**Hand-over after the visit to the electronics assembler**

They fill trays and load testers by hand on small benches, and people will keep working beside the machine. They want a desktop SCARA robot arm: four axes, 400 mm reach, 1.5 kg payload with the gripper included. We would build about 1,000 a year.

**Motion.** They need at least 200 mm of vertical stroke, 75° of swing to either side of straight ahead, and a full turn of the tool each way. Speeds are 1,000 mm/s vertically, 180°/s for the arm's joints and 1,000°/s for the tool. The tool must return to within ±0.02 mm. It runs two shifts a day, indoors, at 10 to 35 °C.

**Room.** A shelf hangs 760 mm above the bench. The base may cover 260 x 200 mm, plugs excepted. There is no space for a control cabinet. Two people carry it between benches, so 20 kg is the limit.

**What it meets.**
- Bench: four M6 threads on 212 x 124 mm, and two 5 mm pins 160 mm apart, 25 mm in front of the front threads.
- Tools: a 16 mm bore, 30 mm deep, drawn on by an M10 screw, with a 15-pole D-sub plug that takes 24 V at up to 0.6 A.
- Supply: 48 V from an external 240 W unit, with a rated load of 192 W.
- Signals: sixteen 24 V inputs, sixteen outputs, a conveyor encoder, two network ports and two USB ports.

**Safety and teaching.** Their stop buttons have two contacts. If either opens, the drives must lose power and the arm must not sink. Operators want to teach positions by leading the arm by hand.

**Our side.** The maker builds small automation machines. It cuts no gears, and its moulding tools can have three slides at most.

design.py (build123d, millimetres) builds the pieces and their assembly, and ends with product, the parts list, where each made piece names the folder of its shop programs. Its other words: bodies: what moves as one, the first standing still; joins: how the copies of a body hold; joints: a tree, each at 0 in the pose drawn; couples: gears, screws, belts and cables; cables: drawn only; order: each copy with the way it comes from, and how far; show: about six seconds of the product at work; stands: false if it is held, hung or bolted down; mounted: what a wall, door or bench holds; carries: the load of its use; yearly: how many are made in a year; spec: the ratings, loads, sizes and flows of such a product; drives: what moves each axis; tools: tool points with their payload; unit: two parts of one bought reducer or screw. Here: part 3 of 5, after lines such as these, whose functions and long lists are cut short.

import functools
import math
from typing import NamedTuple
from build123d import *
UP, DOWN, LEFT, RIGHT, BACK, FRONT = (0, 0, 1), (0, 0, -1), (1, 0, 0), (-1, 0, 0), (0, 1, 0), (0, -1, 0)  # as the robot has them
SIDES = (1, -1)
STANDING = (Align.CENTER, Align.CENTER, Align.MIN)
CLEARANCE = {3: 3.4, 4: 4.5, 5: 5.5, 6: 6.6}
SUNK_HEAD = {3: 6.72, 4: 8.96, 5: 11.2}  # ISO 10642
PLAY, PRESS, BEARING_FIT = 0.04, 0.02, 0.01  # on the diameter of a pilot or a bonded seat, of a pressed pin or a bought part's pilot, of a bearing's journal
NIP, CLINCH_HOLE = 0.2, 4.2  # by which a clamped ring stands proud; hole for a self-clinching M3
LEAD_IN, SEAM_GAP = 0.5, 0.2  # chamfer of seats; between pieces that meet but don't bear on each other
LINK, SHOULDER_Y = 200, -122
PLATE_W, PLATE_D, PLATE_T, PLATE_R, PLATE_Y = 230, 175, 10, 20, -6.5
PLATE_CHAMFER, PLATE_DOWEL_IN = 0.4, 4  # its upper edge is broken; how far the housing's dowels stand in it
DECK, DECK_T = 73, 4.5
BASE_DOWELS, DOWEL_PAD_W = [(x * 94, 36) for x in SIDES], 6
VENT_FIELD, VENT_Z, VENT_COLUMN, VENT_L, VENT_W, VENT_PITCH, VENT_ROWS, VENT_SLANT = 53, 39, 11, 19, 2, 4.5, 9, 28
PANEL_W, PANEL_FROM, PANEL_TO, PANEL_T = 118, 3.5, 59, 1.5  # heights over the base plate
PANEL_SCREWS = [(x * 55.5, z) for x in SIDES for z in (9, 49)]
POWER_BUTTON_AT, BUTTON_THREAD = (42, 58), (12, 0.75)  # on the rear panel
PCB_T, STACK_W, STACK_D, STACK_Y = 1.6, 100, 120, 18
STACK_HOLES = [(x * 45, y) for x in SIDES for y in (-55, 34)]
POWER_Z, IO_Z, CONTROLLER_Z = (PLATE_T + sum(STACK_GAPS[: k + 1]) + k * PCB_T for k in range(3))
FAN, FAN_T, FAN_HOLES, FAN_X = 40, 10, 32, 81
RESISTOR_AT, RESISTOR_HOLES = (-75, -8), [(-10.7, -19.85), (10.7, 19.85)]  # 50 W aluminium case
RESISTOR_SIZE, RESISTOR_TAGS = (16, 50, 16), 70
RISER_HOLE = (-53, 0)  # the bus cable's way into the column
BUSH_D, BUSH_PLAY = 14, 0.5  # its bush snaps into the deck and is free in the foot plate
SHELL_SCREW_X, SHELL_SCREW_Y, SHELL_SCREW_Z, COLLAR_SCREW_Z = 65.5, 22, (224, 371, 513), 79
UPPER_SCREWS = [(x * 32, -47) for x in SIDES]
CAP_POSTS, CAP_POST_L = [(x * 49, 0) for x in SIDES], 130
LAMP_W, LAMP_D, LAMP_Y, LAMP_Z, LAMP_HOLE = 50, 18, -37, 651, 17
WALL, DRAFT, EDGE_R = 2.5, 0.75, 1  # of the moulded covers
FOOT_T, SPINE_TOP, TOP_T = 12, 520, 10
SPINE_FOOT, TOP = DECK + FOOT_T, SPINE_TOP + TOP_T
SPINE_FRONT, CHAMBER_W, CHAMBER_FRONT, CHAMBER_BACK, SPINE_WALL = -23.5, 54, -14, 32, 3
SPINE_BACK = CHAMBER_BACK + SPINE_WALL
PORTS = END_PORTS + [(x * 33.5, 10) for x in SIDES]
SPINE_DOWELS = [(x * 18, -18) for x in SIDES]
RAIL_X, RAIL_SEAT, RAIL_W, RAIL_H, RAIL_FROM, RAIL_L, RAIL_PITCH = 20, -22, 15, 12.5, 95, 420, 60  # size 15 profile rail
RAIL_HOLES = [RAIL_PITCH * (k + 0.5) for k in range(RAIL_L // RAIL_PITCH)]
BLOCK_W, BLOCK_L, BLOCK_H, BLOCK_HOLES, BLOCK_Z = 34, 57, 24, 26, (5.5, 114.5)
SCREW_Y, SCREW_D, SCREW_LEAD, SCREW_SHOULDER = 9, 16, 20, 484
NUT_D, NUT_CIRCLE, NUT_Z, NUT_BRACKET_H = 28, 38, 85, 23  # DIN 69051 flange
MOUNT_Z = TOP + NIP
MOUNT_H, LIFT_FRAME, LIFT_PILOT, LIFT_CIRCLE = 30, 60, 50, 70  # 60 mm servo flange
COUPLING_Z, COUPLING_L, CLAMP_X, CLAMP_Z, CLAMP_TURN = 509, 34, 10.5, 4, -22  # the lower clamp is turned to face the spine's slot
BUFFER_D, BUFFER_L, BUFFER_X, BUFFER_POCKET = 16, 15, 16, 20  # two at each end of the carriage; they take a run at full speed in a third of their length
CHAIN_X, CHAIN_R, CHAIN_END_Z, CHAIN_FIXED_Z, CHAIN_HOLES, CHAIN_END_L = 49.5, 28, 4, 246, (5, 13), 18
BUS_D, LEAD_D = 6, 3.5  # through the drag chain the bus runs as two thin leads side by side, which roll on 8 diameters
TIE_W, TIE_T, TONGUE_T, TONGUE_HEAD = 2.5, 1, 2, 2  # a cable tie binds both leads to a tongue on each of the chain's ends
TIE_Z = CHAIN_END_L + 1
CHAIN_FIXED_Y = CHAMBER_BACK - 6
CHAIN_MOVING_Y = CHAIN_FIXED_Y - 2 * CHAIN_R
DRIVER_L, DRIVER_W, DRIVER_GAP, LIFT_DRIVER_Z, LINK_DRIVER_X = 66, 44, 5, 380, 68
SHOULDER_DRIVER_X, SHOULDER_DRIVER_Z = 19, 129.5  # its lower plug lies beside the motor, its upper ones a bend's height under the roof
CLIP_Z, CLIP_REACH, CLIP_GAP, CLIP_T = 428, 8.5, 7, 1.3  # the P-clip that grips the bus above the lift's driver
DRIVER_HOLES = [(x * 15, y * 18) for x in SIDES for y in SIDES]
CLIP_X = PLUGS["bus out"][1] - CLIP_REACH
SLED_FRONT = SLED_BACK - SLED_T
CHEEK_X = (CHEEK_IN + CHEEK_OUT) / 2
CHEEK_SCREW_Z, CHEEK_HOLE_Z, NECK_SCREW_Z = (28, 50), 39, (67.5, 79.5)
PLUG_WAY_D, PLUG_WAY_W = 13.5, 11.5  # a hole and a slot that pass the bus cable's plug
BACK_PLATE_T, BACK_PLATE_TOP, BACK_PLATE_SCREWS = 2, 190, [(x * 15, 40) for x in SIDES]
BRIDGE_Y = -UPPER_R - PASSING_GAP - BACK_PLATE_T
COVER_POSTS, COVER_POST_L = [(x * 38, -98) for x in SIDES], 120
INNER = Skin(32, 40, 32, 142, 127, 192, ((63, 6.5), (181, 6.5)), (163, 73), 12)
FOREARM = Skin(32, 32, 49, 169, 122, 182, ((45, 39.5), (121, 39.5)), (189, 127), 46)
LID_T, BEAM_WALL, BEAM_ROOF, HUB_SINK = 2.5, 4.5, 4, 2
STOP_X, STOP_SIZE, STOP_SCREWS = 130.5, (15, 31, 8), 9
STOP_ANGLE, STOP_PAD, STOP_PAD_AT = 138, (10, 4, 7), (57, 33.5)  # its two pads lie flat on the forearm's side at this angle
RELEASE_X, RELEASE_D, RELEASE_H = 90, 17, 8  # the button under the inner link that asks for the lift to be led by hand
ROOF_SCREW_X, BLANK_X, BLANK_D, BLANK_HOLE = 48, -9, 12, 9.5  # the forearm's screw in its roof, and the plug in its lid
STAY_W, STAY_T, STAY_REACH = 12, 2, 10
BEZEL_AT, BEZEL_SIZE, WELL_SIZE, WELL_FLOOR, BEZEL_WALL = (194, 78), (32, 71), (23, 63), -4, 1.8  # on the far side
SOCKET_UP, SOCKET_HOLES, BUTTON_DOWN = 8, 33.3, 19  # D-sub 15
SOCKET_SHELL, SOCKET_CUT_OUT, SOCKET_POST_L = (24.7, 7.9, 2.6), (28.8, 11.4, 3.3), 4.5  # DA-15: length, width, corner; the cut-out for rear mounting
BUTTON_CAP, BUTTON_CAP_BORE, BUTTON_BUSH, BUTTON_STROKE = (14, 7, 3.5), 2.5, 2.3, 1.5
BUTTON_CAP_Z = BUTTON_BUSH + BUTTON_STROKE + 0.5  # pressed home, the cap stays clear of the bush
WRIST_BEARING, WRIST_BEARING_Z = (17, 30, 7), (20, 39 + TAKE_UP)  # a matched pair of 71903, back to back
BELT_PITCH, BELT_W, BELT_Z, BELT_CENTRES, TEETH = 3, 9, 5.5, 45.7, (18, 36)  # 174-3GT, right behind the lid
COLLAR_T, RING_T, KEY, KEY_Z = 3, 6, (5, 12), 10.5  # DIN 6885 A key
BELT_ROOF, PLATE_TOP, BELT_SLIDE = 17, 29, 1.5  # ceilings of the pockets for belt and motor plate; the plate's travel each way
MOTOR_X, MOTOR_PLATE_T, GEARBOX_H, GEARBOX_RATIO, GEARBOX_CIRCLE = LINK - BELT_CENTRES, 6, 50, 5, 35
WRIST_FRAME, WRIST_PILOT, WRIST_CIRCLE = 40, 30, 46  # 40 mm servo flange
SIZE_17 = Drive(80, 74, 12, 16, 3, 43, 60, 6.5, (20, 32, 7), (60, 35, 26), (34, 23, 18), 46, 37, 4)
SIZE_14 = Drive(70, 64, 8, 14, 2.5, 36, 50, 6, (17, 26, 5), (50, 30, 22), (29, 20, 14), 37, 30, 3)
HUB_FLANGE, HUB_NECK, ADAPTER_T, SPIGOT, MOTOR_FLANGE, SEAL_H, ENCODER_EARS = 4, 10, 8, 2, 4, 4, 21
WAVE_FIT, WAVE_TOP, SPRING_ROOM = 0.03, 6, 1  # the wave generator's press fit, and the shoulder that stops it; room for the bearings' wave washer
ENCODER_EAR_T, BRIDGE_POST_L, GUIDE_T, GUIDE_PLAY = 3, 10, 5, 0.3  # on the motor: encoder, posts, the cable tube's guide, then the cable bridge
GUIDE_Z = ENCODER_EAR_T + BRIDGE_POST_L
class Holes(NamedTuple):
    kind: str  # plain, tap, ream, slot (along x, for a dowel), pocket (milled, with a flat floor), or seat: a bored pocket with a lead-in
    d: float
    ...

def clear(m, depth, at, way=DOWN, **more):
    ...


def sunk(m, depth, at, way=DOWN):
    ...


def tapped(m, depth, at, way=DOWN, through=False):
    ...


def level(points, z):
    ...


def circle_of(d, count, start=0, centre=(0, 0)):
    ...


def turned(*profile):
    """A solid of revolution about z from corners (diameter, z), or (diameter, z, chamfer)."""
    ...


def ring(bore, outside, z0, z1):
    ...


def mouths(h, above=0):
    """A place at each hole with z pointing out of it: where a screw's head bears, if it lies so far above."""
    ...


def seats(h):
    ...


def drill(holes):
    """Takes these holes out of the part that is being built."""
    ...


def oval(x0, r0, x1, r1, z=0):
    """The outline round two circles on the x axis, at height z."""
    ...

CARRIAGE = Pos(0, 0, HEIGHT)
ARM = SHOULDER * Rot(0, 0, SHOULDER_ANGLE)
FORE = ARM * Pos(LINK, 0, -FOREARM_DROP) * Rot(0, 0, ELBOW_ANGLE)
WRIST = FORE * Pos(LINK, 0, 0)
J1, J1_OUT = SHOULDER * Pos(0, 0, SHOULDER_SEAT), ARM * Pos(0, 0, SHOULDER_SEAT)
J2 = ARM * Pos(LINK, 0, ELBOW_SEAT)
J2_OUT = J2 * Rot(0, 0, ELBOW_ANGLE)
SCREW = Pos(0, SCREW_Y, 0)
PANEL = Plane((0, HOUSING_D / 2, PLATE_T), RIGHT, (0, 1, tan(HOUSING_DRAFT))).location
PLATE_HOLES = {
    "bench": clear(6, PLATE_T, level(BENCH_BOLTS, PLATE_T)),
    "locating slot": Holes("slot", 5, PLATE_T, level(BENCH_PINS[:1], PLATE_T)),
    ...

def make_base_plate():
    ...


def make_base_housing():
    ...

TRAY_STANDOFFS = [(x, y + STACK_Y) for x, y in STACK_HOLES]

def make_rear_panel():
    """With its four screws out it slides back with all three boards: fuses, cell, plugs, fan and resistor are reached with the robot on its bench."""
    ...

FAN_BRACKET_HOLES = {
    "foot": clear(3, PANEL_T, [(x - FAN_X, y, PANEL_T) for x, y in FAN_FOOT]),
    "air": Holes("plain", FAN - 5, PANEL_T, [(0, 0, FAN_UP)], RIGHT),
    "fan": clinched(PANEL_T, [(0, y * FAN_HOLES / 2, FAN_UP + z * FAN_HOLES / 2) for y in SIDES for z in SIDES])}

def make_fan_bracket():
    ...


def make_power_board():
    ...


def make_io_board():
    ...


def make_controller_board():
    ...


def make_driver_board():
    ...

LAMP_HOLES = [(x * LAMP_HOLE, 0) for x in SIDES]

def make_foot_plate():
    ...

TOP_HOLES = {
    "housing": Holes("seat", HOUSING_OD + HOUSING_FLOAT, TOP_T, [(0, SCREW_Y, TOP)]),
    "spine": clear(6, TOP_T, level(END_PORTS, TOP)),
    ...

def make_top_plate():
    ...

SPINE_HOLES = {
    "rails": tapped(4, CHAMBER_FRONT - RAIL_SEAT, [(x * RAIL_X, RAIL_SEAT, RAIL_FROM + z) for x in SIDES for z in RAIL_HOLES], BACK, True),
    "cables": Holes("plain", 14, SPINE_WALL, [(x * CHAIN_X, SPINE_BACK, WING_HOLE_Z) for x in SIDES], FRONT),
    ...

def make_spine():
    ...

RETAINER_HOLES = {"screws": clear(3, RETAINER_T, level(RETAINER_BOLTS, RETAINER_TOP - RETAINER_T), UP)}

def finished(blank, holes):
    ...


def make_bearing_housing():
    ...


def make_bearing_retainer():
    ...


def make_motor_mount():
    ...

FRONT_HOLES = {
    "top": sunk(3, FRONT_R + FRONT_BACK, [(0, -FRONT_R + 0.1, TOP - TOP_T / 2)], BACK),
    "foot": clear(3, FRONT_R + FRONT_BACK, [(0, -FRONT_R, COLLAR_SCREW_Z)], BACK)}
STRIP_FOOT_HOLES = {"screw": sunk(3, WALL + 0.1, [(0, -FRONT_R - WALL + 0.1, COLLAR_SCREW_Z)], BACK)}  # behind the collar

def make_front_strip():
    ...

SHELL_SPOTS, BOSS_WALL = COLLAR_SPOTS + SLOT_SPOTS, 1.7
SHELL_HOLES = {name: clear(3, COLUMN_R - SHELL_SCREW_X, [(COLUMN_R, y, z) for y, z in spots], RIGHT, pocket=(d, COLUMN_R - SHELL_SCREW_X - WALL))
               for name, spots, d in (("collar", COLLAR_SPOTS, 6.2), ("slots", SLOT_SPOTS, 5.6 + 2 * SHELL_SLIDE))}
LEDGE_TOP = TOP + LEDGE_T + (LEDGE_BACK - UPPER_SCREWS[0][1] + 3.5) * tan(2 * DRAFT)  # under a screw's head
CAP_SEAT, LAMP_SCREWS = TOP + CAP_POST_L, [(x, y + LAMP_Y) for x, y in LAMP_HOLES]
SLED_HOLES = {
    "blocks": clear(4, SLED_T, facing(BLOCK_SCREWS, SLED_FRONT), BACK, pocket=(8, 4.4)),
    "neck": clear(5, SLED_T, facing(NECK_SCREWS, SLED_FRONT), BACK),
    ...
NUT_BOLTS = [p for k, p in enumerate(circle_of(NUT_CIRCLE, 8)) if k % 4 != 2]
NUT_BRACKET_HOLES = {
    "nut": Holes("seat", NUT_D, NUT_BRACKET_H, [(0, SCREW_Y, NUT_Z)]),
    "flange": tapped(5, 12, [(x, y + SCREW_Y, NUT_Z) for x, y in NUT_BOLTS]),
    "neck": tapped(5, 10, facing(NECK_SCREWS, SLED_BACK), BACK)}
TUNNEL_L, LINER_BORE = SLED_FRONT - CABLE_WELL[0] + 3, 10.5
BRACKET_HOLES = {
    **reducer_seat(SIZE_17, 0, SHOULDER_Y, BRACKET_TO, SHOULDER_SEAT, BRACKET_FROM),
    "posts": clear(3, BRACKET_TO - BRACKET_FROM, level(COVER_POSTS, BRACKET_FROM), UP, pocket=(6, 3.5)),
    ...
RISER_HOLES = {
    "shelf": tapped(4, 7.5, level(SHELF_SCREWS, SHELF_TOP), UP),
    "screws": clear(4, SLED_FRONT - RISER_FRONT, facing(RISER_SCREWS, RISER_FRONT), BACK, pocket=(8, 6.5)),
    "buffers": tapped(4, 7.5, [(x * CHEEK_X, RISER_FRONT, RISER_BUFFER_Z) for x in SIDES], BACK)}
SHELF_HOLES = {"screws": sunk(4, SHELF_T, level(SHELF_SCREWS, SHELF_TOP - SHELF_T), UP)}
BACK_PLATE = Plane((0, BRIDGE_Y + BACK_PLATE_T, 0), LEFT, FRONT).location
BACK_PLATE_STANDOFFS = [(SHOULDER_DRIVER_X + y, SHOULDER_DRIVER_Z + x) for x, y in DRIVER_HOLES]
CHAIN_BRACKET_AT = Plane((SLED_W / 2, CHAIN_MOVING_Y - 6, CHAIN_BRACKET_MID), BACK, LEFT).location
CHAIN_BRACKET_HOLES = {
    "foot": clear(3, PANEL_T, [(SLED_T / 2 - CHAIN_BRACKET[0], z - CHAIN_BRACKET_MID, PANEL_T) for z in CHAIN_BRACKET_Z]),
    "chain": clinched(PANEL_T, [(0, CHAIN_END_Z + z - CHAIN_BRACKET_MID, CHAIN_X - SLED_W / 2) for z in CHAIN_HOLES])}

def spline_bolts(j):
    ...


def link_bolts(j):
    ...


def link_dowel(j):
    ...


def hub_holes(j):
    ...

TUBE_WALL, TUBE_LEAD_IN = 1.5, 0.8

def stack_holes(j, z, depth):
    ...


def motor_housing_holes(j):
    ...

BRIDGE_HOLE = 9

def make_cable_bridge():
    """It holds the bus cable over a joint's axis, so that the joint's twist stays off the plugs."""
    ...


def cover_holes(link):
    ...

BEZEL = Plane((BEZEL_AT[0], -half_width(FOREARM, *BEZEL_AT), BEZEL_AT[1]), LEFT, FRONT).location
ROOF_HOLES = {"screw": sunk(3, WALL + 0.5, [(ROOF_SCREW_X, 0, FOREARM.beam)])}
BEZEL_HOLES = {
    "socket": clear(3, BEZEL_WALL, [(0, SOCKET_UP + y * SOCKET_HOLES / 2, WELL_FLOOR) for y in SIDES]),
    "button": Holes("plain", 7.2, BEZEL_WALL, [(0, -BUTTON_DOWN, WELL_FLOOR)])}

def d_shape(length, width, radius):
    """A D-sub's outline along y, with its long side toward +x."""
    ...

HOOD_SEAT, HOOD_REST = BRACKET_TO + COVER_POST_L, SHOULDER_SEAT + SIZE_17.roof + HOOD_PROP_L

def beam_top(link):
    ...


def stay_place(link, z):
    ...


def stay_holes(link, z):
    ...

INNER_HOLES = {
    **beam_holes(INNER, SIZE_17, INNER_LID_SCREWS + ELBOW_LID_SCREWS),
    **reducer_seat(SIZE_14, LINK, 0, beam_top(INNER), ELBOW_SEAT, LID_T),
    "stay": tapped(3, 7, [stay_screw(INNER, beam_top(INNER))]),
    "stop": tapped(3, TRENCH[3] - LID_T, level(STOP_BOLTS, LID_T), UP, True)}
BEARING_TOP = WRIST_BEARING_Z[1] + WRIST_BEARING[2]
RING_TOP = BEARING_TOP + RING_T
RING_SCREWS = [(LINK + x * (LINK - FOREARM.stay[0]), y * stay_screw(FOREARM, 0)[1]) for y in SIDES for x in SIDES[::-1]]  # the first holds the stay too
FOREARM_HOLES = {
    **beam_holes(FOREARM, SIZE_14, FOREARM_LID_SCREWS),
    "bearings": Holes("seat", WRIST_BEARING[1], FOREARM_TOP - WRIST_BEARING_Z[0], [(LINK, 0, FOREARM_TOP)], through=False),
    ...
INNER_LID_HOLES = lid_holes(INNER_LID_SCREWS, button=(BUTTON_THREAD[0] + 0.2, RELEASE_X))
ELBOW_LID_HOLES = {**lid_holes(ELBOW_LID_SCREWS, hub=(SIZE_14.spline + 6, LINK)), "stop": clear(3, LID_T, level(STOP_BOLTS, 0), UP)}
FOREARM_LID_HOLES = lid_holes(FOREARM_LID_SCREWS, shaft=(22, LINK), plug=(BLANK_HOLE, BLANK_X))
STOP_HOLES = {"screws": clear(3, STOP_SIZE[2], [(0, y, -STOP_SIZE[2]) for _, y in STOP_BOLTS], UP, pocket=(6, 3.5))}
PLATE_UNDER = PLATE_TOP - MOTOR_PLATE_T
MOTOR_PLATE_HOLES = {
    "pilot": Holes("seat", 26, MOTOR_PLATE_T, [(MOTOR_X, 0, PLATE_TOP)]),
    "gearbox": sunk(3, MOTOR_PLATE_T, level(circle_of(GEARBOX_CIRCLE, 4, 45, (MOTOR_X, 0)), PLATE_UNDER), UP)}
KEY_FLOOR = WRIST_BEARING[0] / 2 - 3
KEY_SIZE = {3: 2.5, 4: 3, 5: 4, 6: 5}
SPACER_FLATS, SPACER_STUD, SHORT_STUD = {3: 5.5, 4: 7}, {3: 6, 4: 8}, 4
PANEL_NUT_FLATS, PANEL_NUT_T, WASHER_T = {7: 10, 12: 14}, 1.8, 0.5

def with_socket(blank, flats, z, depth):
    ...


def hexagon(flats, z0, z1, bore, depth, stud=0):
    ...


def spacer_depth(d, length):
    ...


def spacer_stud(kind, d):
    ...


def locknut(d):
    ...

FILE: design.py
@functools.cache
def standard(name):
    """A screw, pin, nut or spacer by its name."""
    if name == "CLINCH M3":
        return turned((3, -0.9), (CLINCH_HOLE, -0.9), (CLINCH_HOLE, 0), (6.3, 0), (6.3, 1.5), (3, 1.5))
    kind, size = name.rsplit(" ", 1)
    d, length = map(float, size.lstrip("M").split("x"))
    tip = [(0, -length), (d, -length, min(0.12 * d, 0.6))]
    if kind in ("ISO4762", "bench bolt"):
        head = {3: 5.5, 4: 7, 5: 8.5, 6: 10}[d]
        return with_socket(turned(*tip, (d, 0), (head, 0), (head, d, 0.08 * d), (0, d)), KEY_SIZE[d], d, 0.55 * d)
    if kind == "ISO7380":
        return with_socket(turned(*tip, (d, 0), (1.9 * d, 0), (1.9 * d, 0.08 * d), (1.6 * d, 0.3 * d), (0.85 * d, 0.55 * d), (0, 0.55 * d)),
                           KEY_SIZE[d - 1] if d > 3 else 2, 0.55 * d, 0.35 * d)
    if kind == "ISO10642":
        return with_socket(turned(*tip, (d, (d - SUNK_HEAD[d]) / 2), (SUNK_HEAD[d], 0), (0, 0)), KEY_SIZE[d - 1] if d > 3 else 2, 0, 0.4 * d)
    if kind == "ISO4017":
        return hexagon(SPACER_FLATS[d], 0, 0.7 * d, d, 0.7 * d) + turned(*tip, (d, 0.7 * d), (0, 0.7 * d))
    if kind == "ISO4026":
        return with_socket(turned(*tip, (d, 0), (0, 0)), d / 2, 0, 0.5 * d)
    if kind == "TAPPING":
        return turned((0, -length), (0.6, -length), (d, 2.3 - length), (d, 0), (5.5, 0), (5.5, 1.4), (3.6, 2.4), (0, 2.4))
    if kind == "ISO2338":
        return turned((0, 0), (d, 0, d / 10), (d, length, d / 10), (0, length))
    if kind == "panel nut":
        return hexagon(PANEL_NUT_FLATS[d], 0, PANEL_NUT_T, d, PANEL_NUT_T)
    if kind == "cap screw with captive washer":
        return Pos(0, 0, WASHER_T) * standard(f"ISO4762 {size}") + ring(0, 7, 0, WASHER_T)
    if kind == "self-locking bearing nut":
        return locknut(d)
    if kind.endswith("hexagon spacer"):
        return hexagon(SPACER_FLATS[d], 0, length, d, spacer_depth(d, length), spacer_stud(kind, d))
    if kind.startswith("polyurethane buffer"):
        return turned((0, -6), (d, -6), (d, 0), (BUFFER_D, 0), (BUFFER_D, length, 1.5), (0, length))
    return ring(d, CLINCH_HOLE, 0, length) if kind == "STANDOFF" else ring(d, d + 1, -length, 0)


def bearing_rings(bore, outside, width):
    middle = bore + 0.32 * (outside - bore)
    return ring(bore, middle, 0, width), turned((middle + 0.4, 0), (outside, 0, 0.3), (outside, width, 0.3), (middle + 0.4, width))


def rail_section(grow=0):
    with BuildSketch() as section:
        Rectangle(RAIL_W + 2 * grow, RAIL_H + grow, align=(Align.CENTER, Align.MAX))
        with Locations([(x * (RAIL_W / 2 + 0.6), -8.5) for x in SIDES]):
            Circle(2.2 - grow, mode=Mode.SUBTRACT)
    return section.sketch


RAIL_DRILLING = {"screws": clear(4, RAIL_H, [(0, -RAIL_H, z) for z in RAIL_HOLES], BACK, pocket=(7.5, 5.3))}
BLOCK_DRILLING = {"screws": tapped(4, 6, [(u * BLOCK_HOLES / 2, -BLOCK_H, v * BLOCK_HOLES / 2) for u in SIDES for v in SIDES], BACK, True)}


def make_guide_rail():
    with BuildPart() as part:
        extrude(rail_section(), RAIL_L, dir=UP)
        drill(RAIL_DRILLING)
    return part.part


def make_guide_block():
    with BuildPart() as part:
        with BuildSketch():
            with Locations((0, -BLOCK_H)):
                Rectangle(BLOCK_W, BLOCK_H - 4.5, align=(Align.CENTER, Align.MIN))
            add(rail_section(0.03), mode=Mode.SUBTRACT)
        extrude(amount=BLOCK_L / 2, both=True)
        drill(BLOCK_DRILLING)
    return part.part


def make_ball_screw():
    foot, seat = SPINE_FOOT - 8, SCREW_SHOULDER + 16
    return turned((0, foot), (10 + BEARING_FIT, foot, LEAD_IN), (10 + BEARING_FIT, SPINE_FOOT), (SCREW_D, SPINE_FOOT, 1), (SCREW_D, SCREW_SHOULDER),
                  (12, SCREW_SHOULDER),
                  (12, seat + 8.5, LEAD_IN), (10, seat + 8.5), (10, COUPLING_Z + 12, LEAD_IN), (0, COUPLING_Z + 12))


def make_ball_nut():
    with BuildPart() as part:
        with BuildSketch():
            Circle(24)
            Rectangle(48, 40, mode=Mode.INTERSECT)
            Circle(SCREW_D / 2 + 0.03, mode=Mode.SUBTRACT)
        extrude(amount=10)
        add(turned((SCREW_D + 0.06, -47), (NUT_D - PRESS, -47, 1), (NUT_D - PRESS, 0), (SCREW_D + 0.06, 0)))
        drill({"screws": clear(5, 10, level(NUT_BOLTS, 10))})
    return part.part


def clamp_holes(x, z):
    return {"head": Holes("plain", 5.8, 12, [(x, -14.5, z)], BACK), "shank": clear(3, 2.5, [(x, -2.5, z)], BACK),
            "thread": tapped(3, 11, [(x, 0.5, z)], BACK, True)}


def slit_hub(blank, x, z, z0, z1):
    with BuildPart() as part:
        add(blank)
        with Locations((0, 0, z0)):
            Box(20, 1, z1 - z0, align=(Align.MIN, Align.CENTER, Align.MIN), mode=Mode.SUBTRACT)
        drill(clamp_holes(x, z))
    return part.part


def clamp_screw(place, x, z):
    return place * Plane((x, -2.5, z), z_dir=FRONT).location


def make_coupling():
    upper = COUPLING_L - 12
    with BuildPart() as part:
        add(Rot(0, 0, CLAMP_TURN) * slit_hub(turned((10, 0), (30, 0, 0.5), (30, 12), (10, 12)), CLAMP_X, CLAMP_Z, 0, 12))
        add(ring(15, 26, 12, upper))
        add(slit_hub(turned((14, upper), (30, upper), (30, COUPLING_L, 0.5), (14, COUPLING_L)), CLAMP_X, COUPLING_L - CLAMP_Z, upper, COUPLING_L))
    return part.part


def servo_block(frame, circle, z0, z1, bore):
    """A length of a servo's body, relieved at the corners for its screws."""
    with BuildPart() as part:
        with BuildSketch(Plane.XY.offset(z0)):
            RectangleRounded(frame, frame, 3)
            with Locations(circle_of(circle + 4, 4, 45)):
                Circle(6.2, mode=Mode.SUBTRACT)
            Circle(bore / 2, mode=Mode.SUBTRACT)
        extrude(amount=z1 - z0)
    return part.part


def servo_stator(frame, pilot, circle, shaft, flange, length):
    with BuildPart() as part:
        with BuildSketch():
            RectangleRounded(frame, frame, 3)
            Circle(shaft / 2 + 0.03, mode=Mode.SUBTRACT)
        extrude(amount=flange)
        add(turned((shaft + 0.06, -2.5), (pilot - PRESS, -2.5, LEAD_IN), (pilot - PRESS, 0), (shaft + 0.06, 0)))
        add(servo_block(frame, circle, flange, length, shaft + 0.06))
        add(ring(0, frame / 2, flange + 3, length - 7), mode=Mode.SUBTRACT)
        drill({"screws": clear(4, flange, level(circle_of(circle, 4, 45), flange))})
        with Locations((-frame / 2, -5, length - 16)):
            Box(9, 9, 14, align=(Align.MAX, Align.CENTER, Align.MIN))  # power socket
    return part.part


def servo_rotor(frame, shaft, reach, flange, length, tail):
    z0, z1, drum = flange + 3.1, length - 7.1, frame / 2 - 0.8
    return turned((0, -reach), (shaft, -reach, LEAD_IN), (shaft, z0), (drum, z0), (drum, z1), (shaft, z1), (shaft, tail), (0, tail))


def servo_encoder(frame, shaft, z0, z1):
    with BuildPart() as part:
        add(turned((shaft + 6, z0), (frame - 4, z0), (frame - 4, z1, 2), (0, z1), (0, z1 - 4), (shaft + 6, z1 - 4)))
        with Locations((-frame / 2 + 4, 6, z0 + 1)):
            Box(13, 8, 9, align=(Align.MAX, Align.CENTER, Align.MIN))  # signal socket
    return part.part


LIFT_FLANGE, LIFT_BODY, LIFT_BRAKE_TOP, LIFT_LENGTH = 6.5, 58, 82, 100
WRIST_FLANGE, WRIST_BODY, WRIST_LENGTH, INPUT_CLAMP = 5, 42, 55, (7.5, 41)
GEARBOX_DRILLING = {"foot": tapped(3, 7, level(circle_of(GEARBOX_CIRCLE, 4, 45), 0), UP, True),
                    "motor": tapped(4, 8, level(circle_of(WRIST_CIRCLE, 4, 45), GEARBOX_H), through=True)}


def make_gearbox_case():
    with BuildPart() as part:
        with BuildSketch():
            RectangleRounded(42, 42, 4)
        extrude(amount=GEARBOX_H)
        add(turned((0, -2), (26 - PRESS, -2, 0.3), (26 - PRESS, 0), (0, 0)))
        add(turned((0, -2), (8.06, -2), (8.06, 9), (32, 9), (32, 22), (18.06, 22), (18.06, 35), (WRIST_PILOT, 35), (WRIST_PILOT, GEARBOX_H), (0, GEARBOX_H)),
            mode=Mode.SUBTRACT)
        drill({**GEARBOX_DRILLING, "key": Holes("plain", 6, 12, [(INPUT_CLAMP[0], -21, INPUT_CLAMP[1])], BACK)})
    return part.part


def make_gearbox_output():
    with BuildPart() as part:
        add(turned((0, -25), (8, -25, LEAD_IN), (8, 9.1), (31, 9.1), (31, 19), (7, 19), (7, 13), (0, 13)))
        with Locations((3.5, 0, -25)):
            Box(2, 8, 18, align=(Align.MIN, Align.CENTER, Align.MIN), mode=Mode.SUBTRACT)
    return part.part


def make_gearbox_input():
    blank = turned((0, 13.1), (6.9, 13.1), (6.9, 20), (21, 20), (21, 21.9), (18, 21.9), (18, 36), (24, 36), (24, GEARBOX_H - 4), (8, GEARBOX_H - 4),
                   (8, GEARBOX_H - 25), (0, GEARBOX_H - 25))
    return slit_hub(blank, *INPUT_CLAMP, 30, GEARBOX_H)


def pulley_d(teeth):
    return teeth * BELT_PITCH / math.pi - 0.76


def pulley(teeth, bore, foot, hub, top, lower_flange=True):
    """With a hub of that diameter up to top."""
    d, z0, z1 = pulley_d(teeth), BELT_Z - 0.5, BELT_Z + BELT_W + 0.5
    lower = [(d + 4.5, foot), (d + 4.5, z0), (d, z0)] if lower_flange else [(d, foot, LEAD_IN)]
    return turned((bore, foot), *lower, (d, z1), (d + 4.5, z1), (d + 4.5, z1 + 1), (hub, z1 + 1), (hub, top), (bore, top))


SET_SCREW_Z = 19.2
PULLEY_DRILLING = {"on the flat": tapped(4, 4.5, [(8, 0, SET_SCREW_Z)], RIGHT, True), "across": tapped(4, 4.8, [(0, 8, SET_SCREW_Z)], FRONT, True)}


def make_motor_pulley():
    """It is open below, so that the belt slides on; the tool's pulley guides the belt."""
    return finished(pulley(TEETH[0], 8.02, COLLAR_T + 1, 16, PLATE_UNDER - 0.5, False), PULLEY_DRILLING)


def make_tool_pulley():
    bore, top = WRIST_BEARING[0] + PRESS, WRIST_BEARING_Z[0]
    with BuildPart() as part:
        add([pulley(TEETH[1], bore, COLLAR_T + 1, 24, top - 1), ring(bore, 21, COLLAR_T, top)])
        Box(KEY_FLOOR + KEY[0] + 0.3, KEY[0], top, align=(Align.MIN, Align.CENTER, Align.MIN), mode=Mode.SUBTRACT)
    return part.part


def make_key():
    with BuildPart() as part:
        with BuildSketch(Plane.YZ):
            SlotOverall(KEY[1], KEY[0], rotation=90)
        extrude(amount=KEY[0])
    return part.part


def make_belt():
    small, large = (pulley_d(n) / 2 for n in TEETH)
    with BuildPart() as part:
        extrude(oval(MOTOR_X, small + 1.2, LINK, large + 1.2, BELT_Z), BELT_W, dir=UP)
        extrude(oval(MOTOR_X, small, LINK, large, BELT_Z), BELT_W, dir=UP, mode=Mode.SUBTRACT)
    return part.part


def race(j, d):
    """The crossed rollers' V between the bearing's two rings."""
    return [(d, j.ring / 2 - 1), (d - 4, j.ring / 2 + 1), (d, j.ring / 2 + 3)]


def inner_ring_holes(j):
    return {"spline": tapped(3, 7.5, level(spline_bolts(j), -1), UP, True)}


def reducer_parts(j):
    """Outer ring, inner ring, flexspline, circular spline and wave generator."""
    skin = j.ring + 0.6
    outer = turned((j.spline + 0.06, 0), *race(j, j.spline + 0.06), (j.spline + 0.06, j.ring), (j.outside - PRESS, j.ring), (j.outside - PRESS, 0, 0.3))
    inner = turned((j.flex + 2, -1), (j.spline - PRESS, -1), *race(j, j.spline - PRESS), (j.spline - PRESS, j.ring - 1.5), (j.flex + 2, j.ring - 1.5))
    flex = turned((j.flex - 1.2, j.output + 0.5), (j.flex, j.output + 0.5), (j.flex, j.ring), (j.outside - 0.1, j.ring), (j.outside - 0.1, j.top),
                  (j.pilot, j.top), (j.pilot, skin), (j.flex - 1.2, skin))
    wave = turned((j.journal, j.output + 0.5), (j.flex - 1.26, j.output + 0.5), (j.flex - 1.26, -0.5), (j.journal + 8, -0.5),
                  (j.journal + 8, WAVE_TOP), (j.journal, WAVE_TOP))
    spline = finished(ring(j.flex + 0.1, j.spline - PRESS, j.output, -1), {"screws": clear(3, j.spline_h, level(spline_bolts(j), -1))})
    return finished(outer, stack_holes(j, j.ring, j.ring)), finished(inner, inner_ring_holes(j)), finished(flex, stack_holes(j, j.top, j.hat)), spline, wave


def motor_parts(j):
    """Stator with its end windings, and magnet ring."""
    (outside, bore, length), z = j.stator, j.stator_z
    return (turned((bore + 2, z), (outside - 3, z, 1), (outside - 3, z + 4), (outside, z + 4), (outside, z + length), (bore + 2, z + length),
                   (bore + 2, z + length - 4), (bore, z + length - 4), (bore, z + 4), (bore + 2, z + 4)),
            ring(j.rotor[1], j.rotor[0], j.rotor_z, j.rotor_z + j.rotor[2]))

def encoder_parts(j):
    """Reading head and ring."""
    with BuildPart() as head:
        with BuildSketch(Plane.XY.offset(j.roof)):
            SlotCenterToCenter(2 * ENCODER_EARS, 7)
        extrude(amount=ENCODER_EAR_T)
        add(ring(0, 35, j.roof, j.roof + 10))
        with Locations((0, 16, j.roof + 4)):
            Box(11, 7, 6, align=(Align.CENTER, Align.MIN, Align.MIN))
        add([ring(0, j.journal + 12, j.roof, j.roof + 8), ring(0, j.tube + 1.5, j.roof, j.roof + 10)], mode=Mode.SUBTRACT)
        drill({"screws": clear(3, ENCODER_EAR_T, [(x * ENCODER_EARS, 0, j.roof + ENCODER_EAR_T) for x in SIDES])})
    return head.part, ring(j.journal, j.journal + 11, j.roof + 1, j.roof + 7)


def lip_seal(j):
    z = j.output - SEAL_H
    return turned((j.land + 8.2, z), (j.land + 8.2, j.output - 0.2), (j.land + 6, j.output - 0.2), (j.land + 6, z + 1.2), (j.land + 3, z + 1.2),
                  (j.land + 2, z + 3.2), (j.land - 0.1, z + 2.6), (j.land + 2, z))


def o_ring(d):
    with BuildPart() as part:
        Torus(d / 2, 0.5)
    return part.part


def wave_washer(j):
    outside, t = j.bearing[1] - 0.4, 0.3
    step, rise = (outside - 2.5) / 4, SPRING_ROOM + 0.2 - t
    wave = [(k * step / 4, rise * (1 + math.cos(k * math.pi / 4)) / 2 - 0.1) for k in range(-10, 11)]
    with BuildPart() as part:
        with BuildSketch(Plane.XZ):
            with BuildLine():
                lower, upper = Spline(wave), Spline([(x, z + t) for x, z in wave])
                Line(lower @ 0, upper @ 0)
                Line(lower @ 1, upper @ 1)
            make_face()
        extrude(amount=outside, both=True)
        add(ring(outside - 4.6, outside, -1, 2), mode=Mode.INTERSECT)
    return part.part


def cable_grip(j):
    """A slit rubber plug that makes the bus cable turn with the hub."""
    d, z = j.tube - 2 * TUBE_WALL + 0.3, j.hub_foot + 1.5
    return turned((BUS_D, z), (d, z), (d, z + 8, 0.5), (BUS_D, z + 8))


def make_cable_clip():
    """Its screw's hole lies on the z axis, its loop at x = CLIP_REACH."""
    r = LEAD_D / 2 + CLIP_T
    with BuildPart() as part:
        with BuildSketch(Plane.XZ):
            with Locations((-4, 0)):
                Rectangle(CLIP_REACH + 4, 2 * CLIP_T, align=Align.MIN)
            with Locations((CLIP_REACH, r)):
                SlotCenterToCenter(LEAD_D, 2 * r)
                SlotCenterToCenter(LEAD_D, LEAD_D - 0.2, mode=Mode.SUBTRACT)
        extrude(amount=4, both=True)
        drill({"screw": clear(3, 2 * CLIP_T, [(0, 0, 2 * CLIP_T)])})
    return part.part


BUSH_BORE = 11
CHAIN_END_DRILLING = {"screws": sunk(3, 2.5, [(0, 3.5, z) for z in CHAIN_HOLES], BACK)}


def make_chain_end():
    """Like the chain's links it opens at one side, so that the cable is laid in with its plugs on."""
    with BuildPart() as part:
        Box(14, 12, CHAIN_END_L, align=STANDING)
        with Locations((0, 3.5, 0)):
            Box(9, 12, CHAIN_END_L, align=(Align.CENTER, Align.MAX, Align.MIN), mode=Mode.SUBTRACT)
        with Locations((0, LEAD_D / 2, CHAIN_END_L - 1)):  # the tongue, with a head that keeps the tie on
            Box(2 * LEAD_D, TONGUE_T, TIE_Z + TIE_W + 1 - CHAIN_END_L, align=(Align.CENTER, Align.MIN, Align.MIN))
        with Locations((0, LEAD_D / 2, TIE_Z + TIE_W)):
            Box(2 * (LEAD_D + TIE_T), TONGUE_T, TONGUE_HEAD, align=(Align.CENTER, Align.MIN, Align.MIN))
        drill(CHAIN_END_DRILLING)
    return part.part


def make_cable_tie():
    """Drawn tight round a chain end's tongue and both leads."""
    with BuildPart() as part:
        with BuildSketch():
            with Locations((0, TONGUE_T / 2)):
                RectangleRounded(2 * (LEAD_D + TIE_T), LEAD_D + TONGUE_T + 2 * TIE_T, TIE_T)
            with Locations((0, -LEAD_D / 2 - TIE_T / 2)):
                Rectangle(4.5, 3.5, align=(Align.CENTER, Align.MAX))  # its head
            with Locations((0, LEAD_D / 2 + TONGUE_T)):
                Rectangle(2 * LEAD_D, TONGUE_T + LEAD_D / 2, align=(Align.CENTER, Align.MAX), mode=Mode.SUBTRACT)
            SlotCenterToCenter(LEAD_D, LEAD_D - 0.2, mode=Mode.SUBTRACT)
        extrude(amount=TIE_W)
    return part.part


def make_cable_bush():
    barb = DECK - DECK_T - 0.2
    return turned((BUSH_BORE, barb - 2.5), (13.2, barb - 2.5), (14.8, barb), (BUSH_D, barb), (BUSH_D, SPINE_FOOT), (17, SPINE_FOOT), (17, SPINE_FOOT + 1.5),
                  (BUSH_BORE, SPINE_FOOT + 1.5, 0.6))


def make_cheek_liner():
    """It lies captive between the carriage plate and the end of the cheek's hole."""
    return ring(LINER_BORE, PLUG_WAY_D, SEAM_GAP - TUNNEL_L, 0)


def grommet(bore, hole, t):
    return turned((bore, -1), (hole + 2, -1), (hole + 2, 0), (hole, 0), (hole, t), (hole + 2, t), (hole + 2, t + 1), (bore, t + 1))


def make_fan():
    with BuildPart() as part:
        with BuildSketch():
            RectangleRounded(FAN, FAN, 3)
            Circle(FAN / 2 - 1, mode=Mode.SUBTRACT)
            Circle(9)
            with GridLocations(FAN_HOLES, FAN_HOLES, 2, 2):
                Circle(CLEARANCE[3] / 2, mode=Mode.SUBTRACT)
        extrude(amount=FAN_T)
        with PolarLocations(14, 7):
            Box(11, 0.9, 9, rotation=(50, 0, 0), align=(Align.CENTER, Align.CENTER, Align.MIN))
        split(bisect_by=Plane.XY)
    return part.part


def make_resistor():
    with BuildPart() as part:
        Box(*RESISTOR_SIZE, align=STANDING)
        with BuildSketch():
            with Locations([(0.85 * x, y) for x, y in RESISTOR_HOLES]):
                RectangleRounded(10, 8, 1)
            with Locations(RESISTOR_HOLES):
                Circle(CLEARANCE[3] / 2, mode=Mode.SUBTRACT)
        extrude(amount=2)
        with Locations((0, 0, RESISTOR_SIZE[2] / 2)):
            Cylinder(1, RESISTOR_TAGS, rotation=(90, 0, 0))
    return part.part


SOCKET_DRILLING = {"screws": tapped(3, 5, [(0, y * SOCKET_HOLES / 2, 0) for y in SIDES], through=True)}


def make_tool_socket():
    with BuildPart() as part:
        with BuildSketch():
            RectangleRounded(12.5, 39.2, 1.5)
        extrude(amount=-5)
        extrude(d_shape(*SOCKET_SHELL), 6, dir=UP)
        with BuildSketch(Plane.XY.offset(6)), Locations([(1.4, 2.77 * (k - 3.5)) for k in range(8)] + [(-1.4, 2.77 * (k - 3)) for k in range(7)]):
            Circle(0.55)
        extrude(amount=-4, mode=Mode.SUBTRACT)
        drill(SOCKET_DRILLING)
    return part.part


def make_teach_button():
    top = BUTTON_CAP_Z + BUTTON_CAP_BORE
    with BuildPart() as part:
        add(turned((0, -14), (9.5, -14), (9.5, -BEZEL_WALL), (7, -BEZEL_WALL), (7, BUTTON_BUSH), (4, BUTTON_BUSH), (4, top), (0, top)))
        with Locations((0, 0, -14)):
            Box(6, 0.6, 5.1, align=(Align.CENTER, Align.CENTER, Align.MAX))
    return part.part


def make_button_cap():
    with BuildPart() as part:
        with BuildSketch(Plane.XY.offset(BUTTON_CAP_Z)):
            RectangleRounded(*BUTTON_CAP[:2], 1.5)
        extrude(amount=BUTTON_CAP[2])
        add(ring(0, 4 - PRESS, 0, BUTTON_CAP_Z + BUTTON_CAP_BORE), mode=Mode.SUBTRACT)
    return part.part


POWER_BUTTON_L, RELEASE_L, TAG_L = 14, 6, 2.5


def panel_button(head, length):
    """Its head stands on z = 0; its threaded bush and its tags point down."""
    with BuildPart() as part:
        add(turned((0, -length), (BUTTON_THREAD[0], -length), (BUTTON_THREAD[0], 0), *head))
        with Locations((0, 0, -length)):
            Box(6, 0.6, TAG_L, align=(Align.CENTER, Align.CENTER, Align.MAX))
    return part.part


def make_power_button():
    return panel_button([(15, 0), (15, 1.8, 0.8), (10, 1.8), (10, 1.2), (9.4, 1.2), (9.4, 2, 0.3), (0, 2)], POWER_BUTTON_L)


def make_release_button():
    collar = RELEASE_H / 2
    with BuildPart() as part:
        add(panel_button([(RELEASE_D, 0), (RELEASE_D, collar, 0.8), (RELEASE_D - 4, collar), (RELEASE_D - 4, RELEASE_H), (0, RELEASE_H)], RELEASE_L))
        fillet(part.edges().group_by(Axis.Z)[-1], collar - 0.5)
    return part.part


def make_blanking_plug():
    barb = LID_T + 0.1
    return turned((0, -1), (BLANK_D, -1, 0.6), (BLANK_D, 0), (BLANK_HOLE - 0.1, 0), (BLANK_HOLE - 0.1, barb), (BLANK_HOLE + 0.6, barb),
                  (BLANK_HOLE - 0.7, barb + 2), (BLANK_HOLE - 1.7, barb + 2), (BLANK_HOLE - 1.7, 0), (0, 0))


def make_stop_pad():
    with BuildPart() as part, Locations((0, 0, -STOP_SIZE[2])):
        Box(*STOP_PAD, align=STANDING)
    return part.part


# ================================================================ Places of the boards and of all fasteners
BOARDS = [Pos(0, STACK_Y, z) for z in (POWER_Z, IO_Z, CONTROLLER_Z)]
LIFT_DRIVER = Plane((0, SPINE_BACK + DRIVER_GAP, LIFT_DRIVER_Z), UP, BACK).location
SHOULDER_DRIVER = CARRIAGE * Plane((SHOULDER_DRIVER_X, BRIDGE_Y - 4, SHOULDER_DRIVER_Z), UP, FRONT).location
ELBOW_DRIVER, WRIST_DRIVER = (place * Plane((LINK_DRIVER_X, 0, beam_top(link) - BEAM_ROOF - DRIVER_GAP), LEFT, DOWN).location
                              for place, link in ((ARM, INNER), (FORE, FOREARM)))
LAMP = Pos(0, LAMP_Y, LAMP_Z)
FIXED_BEARING, COUPLING = SCREW * Rot(0, 0, CLAMP_TURN), SCREW * Pos(0, 0, COUPLING_Z)
FAN_AT = Plane((FAN_X, 0, VENT_Z), BACK, LEFT).location
LIFT_MOTOR = SCREW * Pos(0, 0, MOUNT_Z + MOUNT_H) * Rot(0, 0, -90)
GEARBOX = FORE * Pos(MOTOR_X, 0, PLATE_TOP)
WRIST_MOTOR = GEARBOX * Pos(0, 0, GEARBOX_H)
FIXED_END = Pos(CHAIN_X, CHAIN_FIXED_Y, CHAIN_FIXED_Z)
MOVING_END = CARRIAGE * Pos(CHAIN_X, CHAIN_MOVING_Y, CHAIN_END_Z) * Rot(0, 0, 180)
RAILS = [Pos(x * RAIL_X, RAIL_SEAT, RAIL_FROM) for x in SIDES]
BLOCKS = [CARRIAGE * Pos(x * RAIL_X, RAIL_SEAT, z) for z in BLOCK_Z for x in SIDES]
ELBOW_STAY, WRIST_STAY = ARM * stay_place(INNER, beam_top(INNER)), FORE * stay_place(FOREARM, RING_TOP)
TOOL_SOCKET = FORE * BEZEL * Pos(0, SOCKET_UP, WELL_FLOOR - BEZEL_WALL)
BUTTON = FORE * BEZEL * Pos(0, -BUTTON_DOWN, WELL_FLOOR)
GUIDES = [place * Pos(0, 0, j.roof + GUIDE_Z) for place, j in ((J1, SIZE_17), (J2, SIZE_14))]
BRIDGES = [place * Pos(0, 0, GUIDE_T) for place in GUIDES]
CLIP = Plane((CLIP_X, SPINE_BACK + CLIP_GAP, CLIP_Z), LEFT, BACK).location
HERE, OVER = Location(), Rot(180, 0, 0)
POWER_BUTTON = PANEL * Pos(-POWER_BUTTON_AT[0], POWER_BUTTON_AT[1] - PLATE_T, PANEL_T)
RELEASE = ARM * Pos(RELEASE_X, 0, 0) * OVER


def on(place, spots):
    return [place * spot for spot in spots]


def at(place, points, z):
    return [place * Pos(x, y, z) for x, y in points]


def clinch_nuts(place, h):
    return [spot * OVER for spot in on(place, mouths(h, -h.depth))]


def side_screws(place, link):
    return [spot for name in ("left", "right") for spot in on(place, mouths(cover_holes(link)[name]))]


def joint_fasteners(name, j, fixed, turning, link, place, body, next_body):
    floor = beam_top(link) - HUB_SINK - 6
    return {
        f"{name} spline screw": ("ISO4762 M3x16", next_body, on(turning, mouths(hub_holes(j)["spline"]))),
        f"{name} stack screw": ("ISO4762 M3x40" if j is SIZE_17 else "ISO4762 M3x35", body, at(fixed, circle_of(j.circle, j.bolts), j.stator_z)),
        f"{name} encoder post": (f"hexagon spacer M3x{BRIDGE_POST_L}", body, on(fixed, mouths(motor_housing_holes(j)["encoder"], ENCODER_EAR_T))),
        f"{name} bridge screw": ("ISO4762 M3x12", body, on(fixed, mouths(motor_housing_holes(j)["encoder"], GUIDE_Z + GUIDE_T + PANEL_T))),
        f"{name} hub screw": ("ISO4762 M4x14" if j is SIZE_17 else "ISO4762 M3x12", next_body, [p * OVER for p in at(place, link_bolts(j), floor)]),
        f"{name} hub dowel": ("ISO2338 3x10", next_body, at(place, [link_dowel(j)], floor + 1))}


DRIVER_SPACER, LIFT_BUFFER = f"short-stud hexagon spacer M3x{DRIVER_GAP}", f"polyurethane buffer d{BUFFER_D} Shore 80A M4x{BUFFER_L}"
FASTENERS = {  # name: what it is, its body, its places
    "Bench bolt": ("bench bolt M6x10", "frame", mouths(PLATE_HOLES["bench"])),
    "Base dowel": ("ISO2338 3x12", "frame", at(HERE, BASE_DOWELS, PLATE_T - PLATE_DOWEL_IN)),
    "Base screw": ("ISO10642 M5x65", "frame", mouths(PLATE_HOLES["housing"])),
    "Lower board spacer": ("STANDOFF M3x6", "frame", at(HERE, TRAY_STANDOFFS, PLATE_T)),
    "Middle board spacer": ("hexagon spacer M3x15", "frame", at(BOARDS[0], STACK_HOLES, PCB_T)),
    "Upper board spacer": ("hexagon spacer M3x14", "frame", at(BOARDS[1], STACK_HOLES, PCB_T)),
    "Controller screw": ("ISO4762 M3x6", "frame", at(BOARDS[2], STACK_HOLES, PCB_T)),
    "Fan nut": ("CLINCH M3", "frame", clinch_nuts(Pos(FAN_X, 0, PLATE_T), FAN_BRACKET_HOLES["fan"])),
    "Fan screw": ("ISO7380 M3x14", "frame", on(Pos(FAN_X, 0, PLATE_T), mouths(FAN_BRACKET_HOLES["fan"], FAN_T))),
    "Fan bracket screw": ("ISO4762 M3x8", "frame", mouths(PLATE_HOLES["fan"], PANEL_T)),
    "Resistor screw": ("ISO4762 M3x8", "frame", mouths(PLATE_HOLES["resistor"], 2)),
    "Panel screw": ("ISO7380 M3x6", "frame", at(PANEL, PANEL_SCREWS, PANEL_T)),
    "Power button nut": ("panel nut M12x0.75", "frame", [POWER_BUTTON * Pos(0, 0, -PANEL_T) * OVER]),
    "Spine dowel": ("ISO2338 4x24", "frame", at(HERE, SPINE_DOWELS, DECK - DECK_T)),
    "Spine bolt": ("ISO4762 M6x30", "frame", [p * OVER for p in at(HERE, PORTS, DECK - DECK_T)]),
    "Rail screw": ("ISO4762 M4x14", "frame", [p for rail in RAILS for p in on(rail, seats(RAIL_DRILLING["screws"]))]),
    "Top plate dowel": ("ISO2338 4x16", "frame", at(HERE, SPINE_DOWELS, SPINE_TOP - 8)),
    "Top plate bolt": ("ISO4762 M6x20", "frame", mouths(TOP_HOLES["spine"])),
    "Retainer screw": ("ISO4762 M3x10", "frame", on(FIXED_BEARING, mouths(RETAINER_HOLES["screws"]))),
    "Lift motor screw": ("ISO4762 M4x45", "frame", mouths(TOP_HOLES["motor"], NIP + MOUNT_H + LIFT_FLANGE)),
    "Lift driver sleeve": (DRIVER_SPACER, "frame", at(LIFT_DRIVER, DRIVER_HOLES, -DRIVER_GAP)),
    "Lift driver screw": ("ISO4762 M3x5", "frame", at(LIFT_DRIVER, DRIVER_HOLES, PCB_T)),
    "Clip sleeve": (f"short-stud hexagon spacer M3x{CLIP_GAP}", "frame", mouths(SPINE_HOLES["clip"])),
    "Clip screw": ("ISO4762 M3x6", "frame", mouths(SPINE_HOLES["clip"], CLIP_GAP + 2 * CLIP_T)),
    "Fixed chain screw": ("ISO10642 M3x6", "frame", on(FIXED_END, mouths(CHAIN_END_DRILLING["screws"]))),
    "Front strip screw": ("ISO10642 M3x12", "frame", mouths(FRONT_HOLES["top"])),
    "Strip foot screw": ("ISO10642 M3x16", "frame", mouths(STRIP_FOOT_HOLES["screw"])),
    "Upper cover screw": ("ISO7380 M4x10", "frame", at(HERE, UPPER_SCREWS, LEDGE_TOP)),
    "Cap insert": ("INSERT M4x8", "frame", [p * OVER for p in at(HERE, CAP_POSTS, CAP_SEAT)]),
    "Cap post": ("hexagon spacer M4x130", "frame", [p * OVER for p in at(HERE, CAP_POSTS, CAP_SEAT)]),
    "Cap screw": ("ISO4017 M4x16", "frame", [p * OVER for p in at(HERE, CAP_POSTS, SPINE_TOP)]),
    "Light board screw": ("TAPPING 2.9x9.5", "frame", [p * OVER for p in at(LAMP, LAMP_HOLES, 0)]),
    "Left shell screw": ("ISO4762 M3x8", "frame", [place for h in SHELL_HOLES.values() for place in seats(h)]),
    "Right shell screw": ("ISO4762 M3x8", "frame", [Plane((-SHELL_SCREW_X - WALL, y, z), z_dir=RIGHT).location for y, z in SHELL_SPOTS]),
    "Screw locknut": ("self-locking bearing nut M12x1", "lift screw", [SCREW * Pos(0, 0, SCREW_SHOULDER + 16)]),
    "Coupling screw": ("ISO4762 M3x12", "lift screw",
                       [clamp_screw(COUPLING * Rot(0, 0, CLAMP_TURN), CLAMP_X, CLAMP_Z), clamp_screw(COUPLING, CLAMP_X, COUPLING_L - CLAMP_Z)]),
    "Ball nut screw": ("ISO4762 M5x20", "carriage", on(CARRIAGE, mouths(NUT_BRACKET_HOLES["flange"], 10))),
    "Neck screw": ("ISO4762 M5x16", "carriage", on(CARRIAGE, mouths(SLED_HOLES["neck"]))),
    "Block screw": ("ISO4762 M4x8", "carriage", on(CARRIAGE, seats(SLED_HOLES["blocks"]))),
    "Cheek dowel": ("ISO2338 4x12", "carriage", on(CARRIAGE, mouths(SLED_HOLES["dowel"], -6))),
    "Cheek screw": ("ISO4762 M4x12", "carriage", on(CARRIAGE, seats(SLED_HOLES["cheeks"]))),  # class 12.9
    "Lower buffer": (LIFT_BUFFER, "carriage", on(CARRIAGE, mouths(SLED_HOLES["lower buffers"]))),
    "Upper buffer": (LIFT_BUFFER, "carriage", on(CARRIAGE, mouths(SLED_HOLES["upper buffers"]))),
    "Back plate screw": ("ISO7380 M3x6", "carriage", on(CARRIAGE, mouths(BRACKET_HOLES["back plate"], BACK_PLATE_T))),
    "Back plate standoff": ("STANDOFF M3x6", "carriage", at(CARRIAGE * BACK_PLATE, BACK_PLATE_STANDOFFS, 0)),
    "Shoulder driver screw": ("ISO4762 M3x6", "carriage", at(SHOULDER_DRIVER, DRIVER_HOLES[:2] + DRIVER_HOLES[3:], PCB_T)),  # the corner behind the motor only rests
    "Chain bracket screw": ("ISO7380 M3x6", "carriage", on(CARRIAGE, mouths(SLED_HOLES["chain"], PANEL_T))),
    "Chain nut": ("CLINCH M3", "carriage", clinch_nuts(CARRIAGE * CHAIN_BRACKET_AT, CHAIN_BRACKET_HOLES["chain"])),
    "Moving chain screw": ("ISO10642 M3x6", "carriage", on(MOVING_END, mouths(CHAIN_END_DRILLING["screws"]))),
    "Riser screw": ("ISO4762 M4x25", "carriage", on(CARRIAGE, seats(RISER_HOLES["screws"]))),
    "Shoulder buffer": (f"polyurethane buffer d{BUFFER_D} Shore 90A M4x10", "carriage", on(CARRIAGE, mouths(RISER_HOLES["buffers"]))),
    "Shelf screw": ("ISO10642 M4x12", "carriage", on(CARRIAGE, mouths(SHELF_HOLES["screws"]))),
    "Cover insert": ("INSERT M3x6", "carriage", [p * OVER for p in at(CARRIAGE, COVER_POSTS, HOOD_SEAT)]),
    "Cover post": ("hexagon spacer M3x120", "carriage", [p * OVER for p in at(CARRIAGE, COVER_POSTS, HOOD_SEAT)]),
    "Cover post screw": ("ISO4762 M3x30", "carriage", on(CARRIAGE, seats(BRACKET_HOLES["posts"]))),
    "Cover prop": ("hexagon spacer M4x65", "carriage", on(J1, mouths(motor_housing_holes(SIZE_17)["props"]))),
    **joint_fasteners("Shoulder", SIZE_17, J1, J1_OUT, INNER, ARM, "carriage", "inner link"),
    **joint_fasteners("Elbow", SIZE_14, J2, J2_OUT, FOREARM, FORE, "inner link", "forearm"),
    "Elbow driver sleeve": (DRIVER_SPACER, "inner link", at(ELBOW_DRIVER, DRIVER_HOLES, -DRIVER_GAP)),
    "Elbow driver screw": ("ISO4762 M3x5", "inner link", at(ELBOW_DRIVER, DRIVER_HOLES, PCB_T)),
    "Elbow stay screw": ("ISO4762 M3x8", "inner link", on(ARM, mouths(INNER_HOLES["stay"], STAY_T))),
    "Elbow stay nut": ("CLINCH M3", "inner link", clinch_nuts(ELBOW_STAY, stay_holes(INNER, beam_top(INNER))["cover"])),
    "Elbow cover screw": ("ISO10642 M3x8", "inner link", side_screws(ARM, INNER)),
    "Elbow tower screw": ("ISO10642 M3x6", "inner link", on(ARM, mouths(cover_holes(INNER)["stay"]))),
    "Inner lid screw": ("ISO10642 M3x8", "inner link", on(ARM, mouths(INNER_LID_HOLES["screws"]))),
    "Elbow lid screw": ("ISO10642 M3x8", "inner link", on(ARM, mouths(ELBOW_LID_HOLES["screws"]))),
    "Elbow stop screw": ("ISO4762 M3x12", "inner link", on(ARM * Pos(STOP_X, 0, 0), seats(STOP_HOLES["screws"]))),
    "Release button nut": ("panel nut M12x0.75", "inner link", [RELEASE * Pos(0, 0, -LID_T) * OVER]),
    "Wrist driver sleeve": (DRIVER_SPACER, "forearm", at(WRIST_DRIVER, DRIVER_HOLES, -DRIVER_GAP)),
    "Wrist driver screw": ("ISO4762 M3x5", "forearm", at(WRIST_DRIVER, DRIVER_HOLES, PCB_T)),
    "Gearbox screw": ("ISO10642 M3x12", "forearm", on(FORE, mouths(MOTOR_PLATE_HOLES["gearbox"]))),
    "Motor plate screw": ("cap screw with captive washer M3x12", "forearm", on(FORE, mouths(FOREARM_HOLES["motor plate"], MOTOR_PLATE_T))),
    "Wrist motor screw": ("ISO4762 M4x12", "forearm", on(GEARBOX, mouths(GEARBOX_DRILLING["motor"], WRIST_FLANGE))),
    "Wrist stay screw": ("ISO4762 M3x14", "forearm", at(FORE, RING_SCREWS[:1], RING_TOP + STAY_T)),
    "Wrist stay nut": ("CLINCH M3", "forearm", clinch_nuts(WRIST_STAY, stay_holes(FOREARM, RING_TOP)["cover"])),
    "Socket post": (f"hexagon spacer M3x{SOCKET_POST_L}", "forearm", on(FORE * BEZEL, mouths(BEZEL_HOLES["socket"]))),
    "Wrist cover screw": ("ISO10642 M3x8", "forearm", side_screws(FORE, FOREARM)),
    "Wrist tower screw": ("ISO10642 M3x6", "forearm", on(FORE, mouths(cover_holes(FOREARM)["stay"]))),
    "Wrist roof screw": ("ISO10642 M3x6", "forearm", on(FORE, mouths(ROOF_HOLES["screw"]))),
    "Forearm lid screw": ("ISO10642 M3x8", "forearm", on(FORE, mouths(FOREARM_LID_HOLES["screws"]))),
    "Wrist bearing screw": ("ISO7380 M3x12", "forearm", at(FORE, RING_SCREWS[1:], RING_TOP)),
    "Button nut": ("panel nut M7x0.75", "forearm", [BUTTON]),
    "Gearbox clamp screw": ("ISO4762 M3x10", "wrist rotor", [clamp_screw(GEARBOX, *INPUT_CLAMP)]),
    "Pulley set screw": ("ISO4026 M4x4", "wrist pulley", [FORE * Pos(MOTOR_X, 0, 0) * mouths(h, sunk_by)[0]
        for h, sunk_by in zip(PULLEY_DRILLING.values(), (-0.5, 0))]),
    "Tool shaft nut": ("self-locking bearing nut M15x1", "tool", [WRIST * Pos(0, 0, BEARING_TOP)])}


def fitted(name):
    kind, _, places = FASTENERS[name]
    return [place * standard(kind) for place in places]


if __name__ == "__main__":
    rail, block, chain_end, driver = make_guide_rail(), make_guide_block(), make_chain_end(), make_driver_board()
    wing_grommet, bridge_grommet, bridge = grommet(12, 14, SPINE_WALL), grommet(BUS_D, BRIDGE_HOLE, PANEL_T), make_cable_bridge()
    foot_bearing, screw_bearing, wrist_bearing = bearing_rings(10, 26, 8), bearing_rings(12, 28, 8), bearing_rings(*WRIST_BEARING)
    shoulder_reducer, elbow_reducer = reducer_parts(SIZE_17), reducer_parts(SIZE_14)
    shoulder_bearing, elbow_bearing = bearing_rings(*SIZE_17.bearing), bearing_rings(*SIZE_14.bearing)
    assembly = Compound(children=[
        HERE * make_base_plate(),  # Base plate-1
        HERE * make_base_housing(),  # Base housing-1
        HERE * make_rear_panel(),  # Rear panel-1
        POWER_BUTTON * make_power_button(),  # Power button-1
        BOARDS[0] * make_power_board(),  # Power board-1
        BOARDS[1] * make_io_board(),  # IO board-1
        BOARDS[2] * make_controller_board(),  # Controller board-1
        Pos(FAN_X, 0, PLATE_T) * make_fan_bracket(),  # Fan bracket-1
        FAN_AT * make_fan(),  # Fan-1
        Pos(*RESISTOR_AT, PLATE_T) * make_resistor(),  # Braking resistor-1
        HERE * make_foot_plate(),  # Foot plate-1
        HERE * make_spine(),  # Spine-1
        HERE * make_top_plate(),  # Top plate-1
        FIXED_BEARING * make_bearing_housing(),  # Bearing housing-1
        FIXED_BEARING * make_bearing_retainer(),  # Bearing retainer-1
        SCREW * Pos(0, 0, MOUNT_Z) * make_motor_mount(),  # Motor mount-1
        SCREW * make_ball_screw(),  # Ball screw-1

        CARRIAGE * SCREW * Pos(0, 0, NUT_Z) * make_ball_nut(),  # Ball nut-1
        COUPLING * make_coupling(),  # Coupling-1
        SCREW * Pos(0, 0, SPINE_FOOT - 8) * foot_bearing[0],  # Foot bearing inner-1
        *[SCREW * Pos(0, 0, SCREW_SHOULDER + z) * screw_bearing[0] for z in (0, 8)],  # Screw bearing inner
        SCREW * Pos(0, 0, SPINE_FOOT - 8) * foot_bearing[1],  # Foot bearing outer-1
        *[SCREW * Pos(0, 0, SCREW_SHOULDER + z) * screw_bearing[1] for z in (0, 8)],  # Screw bearing outer
        LIFT_MOTOR * servo_stator(LIFT_FRAME, LIFT_PILOT, LIFT_CIRCLE, 14, LIFT_FLANGE, LIFT_BODY),  # Lift stator-1
        LIFT_MOTOR * servo_rotor(LIFT_FRAME, 14, 30, LIFT_FLANGE, LIFT_BODY, LIFT_LENGTH - 6),  # Lift rotor-1
        LIFT_MOTOR * servo_block(LIFT_FRAME, LIFT_CIRCLE, LIFT_BODY, LIFT_BRAKE_TOP, 15),  # Lift brake-1
        LIFT_MOTOR * servo_encoder(LIFT_FRAME, 14, LIFT_BRAKE_TOP, LIFT_LENGTH),  # Lift encoder-1
        *[place * rail for place in RAILS],  # Guide rail
        *[place * block for place in BLOCKS],  # Guide block
        *[place * chain_end for place in (FIXED_END, MOVING_END)],  # Chain end
        *[place * Pos(0, 0, TIE_Z) * make_cable_tie() for place in (FIXED_END, MOVING_END)],  # Cable tie
        *[place * driver for place in (LIFT_DRIVER, SHOULDER_DRIVER, ELBOW_DRIVER, WRIST_DRIVER)],  # Driver board
        Pos(*RISER_HOLE, 0) * make_cable_bush(),  # Cable bush-1
        *[place * wing_grommet for place in mouths(SPINE_HOLES["cables"], -SPINE_WALL)],  # Grommet
        CARRIAGE * Plane((CHEEK_X, SLED_FRONT, CHEEK_HOLE_Z), LEFT, BACK).location * make_cheek_liner(),  # Cheek liner-1
        CLIP * make_cable_clip(),  # Cable clip-1
        *[place * bridge for place in BRIDGES],  # Cable bridge
        *[place * bridge_grommet for place in BRIDGES],  # Bridge grommet
        HERE * make_front_strip(),  # Front strip-1
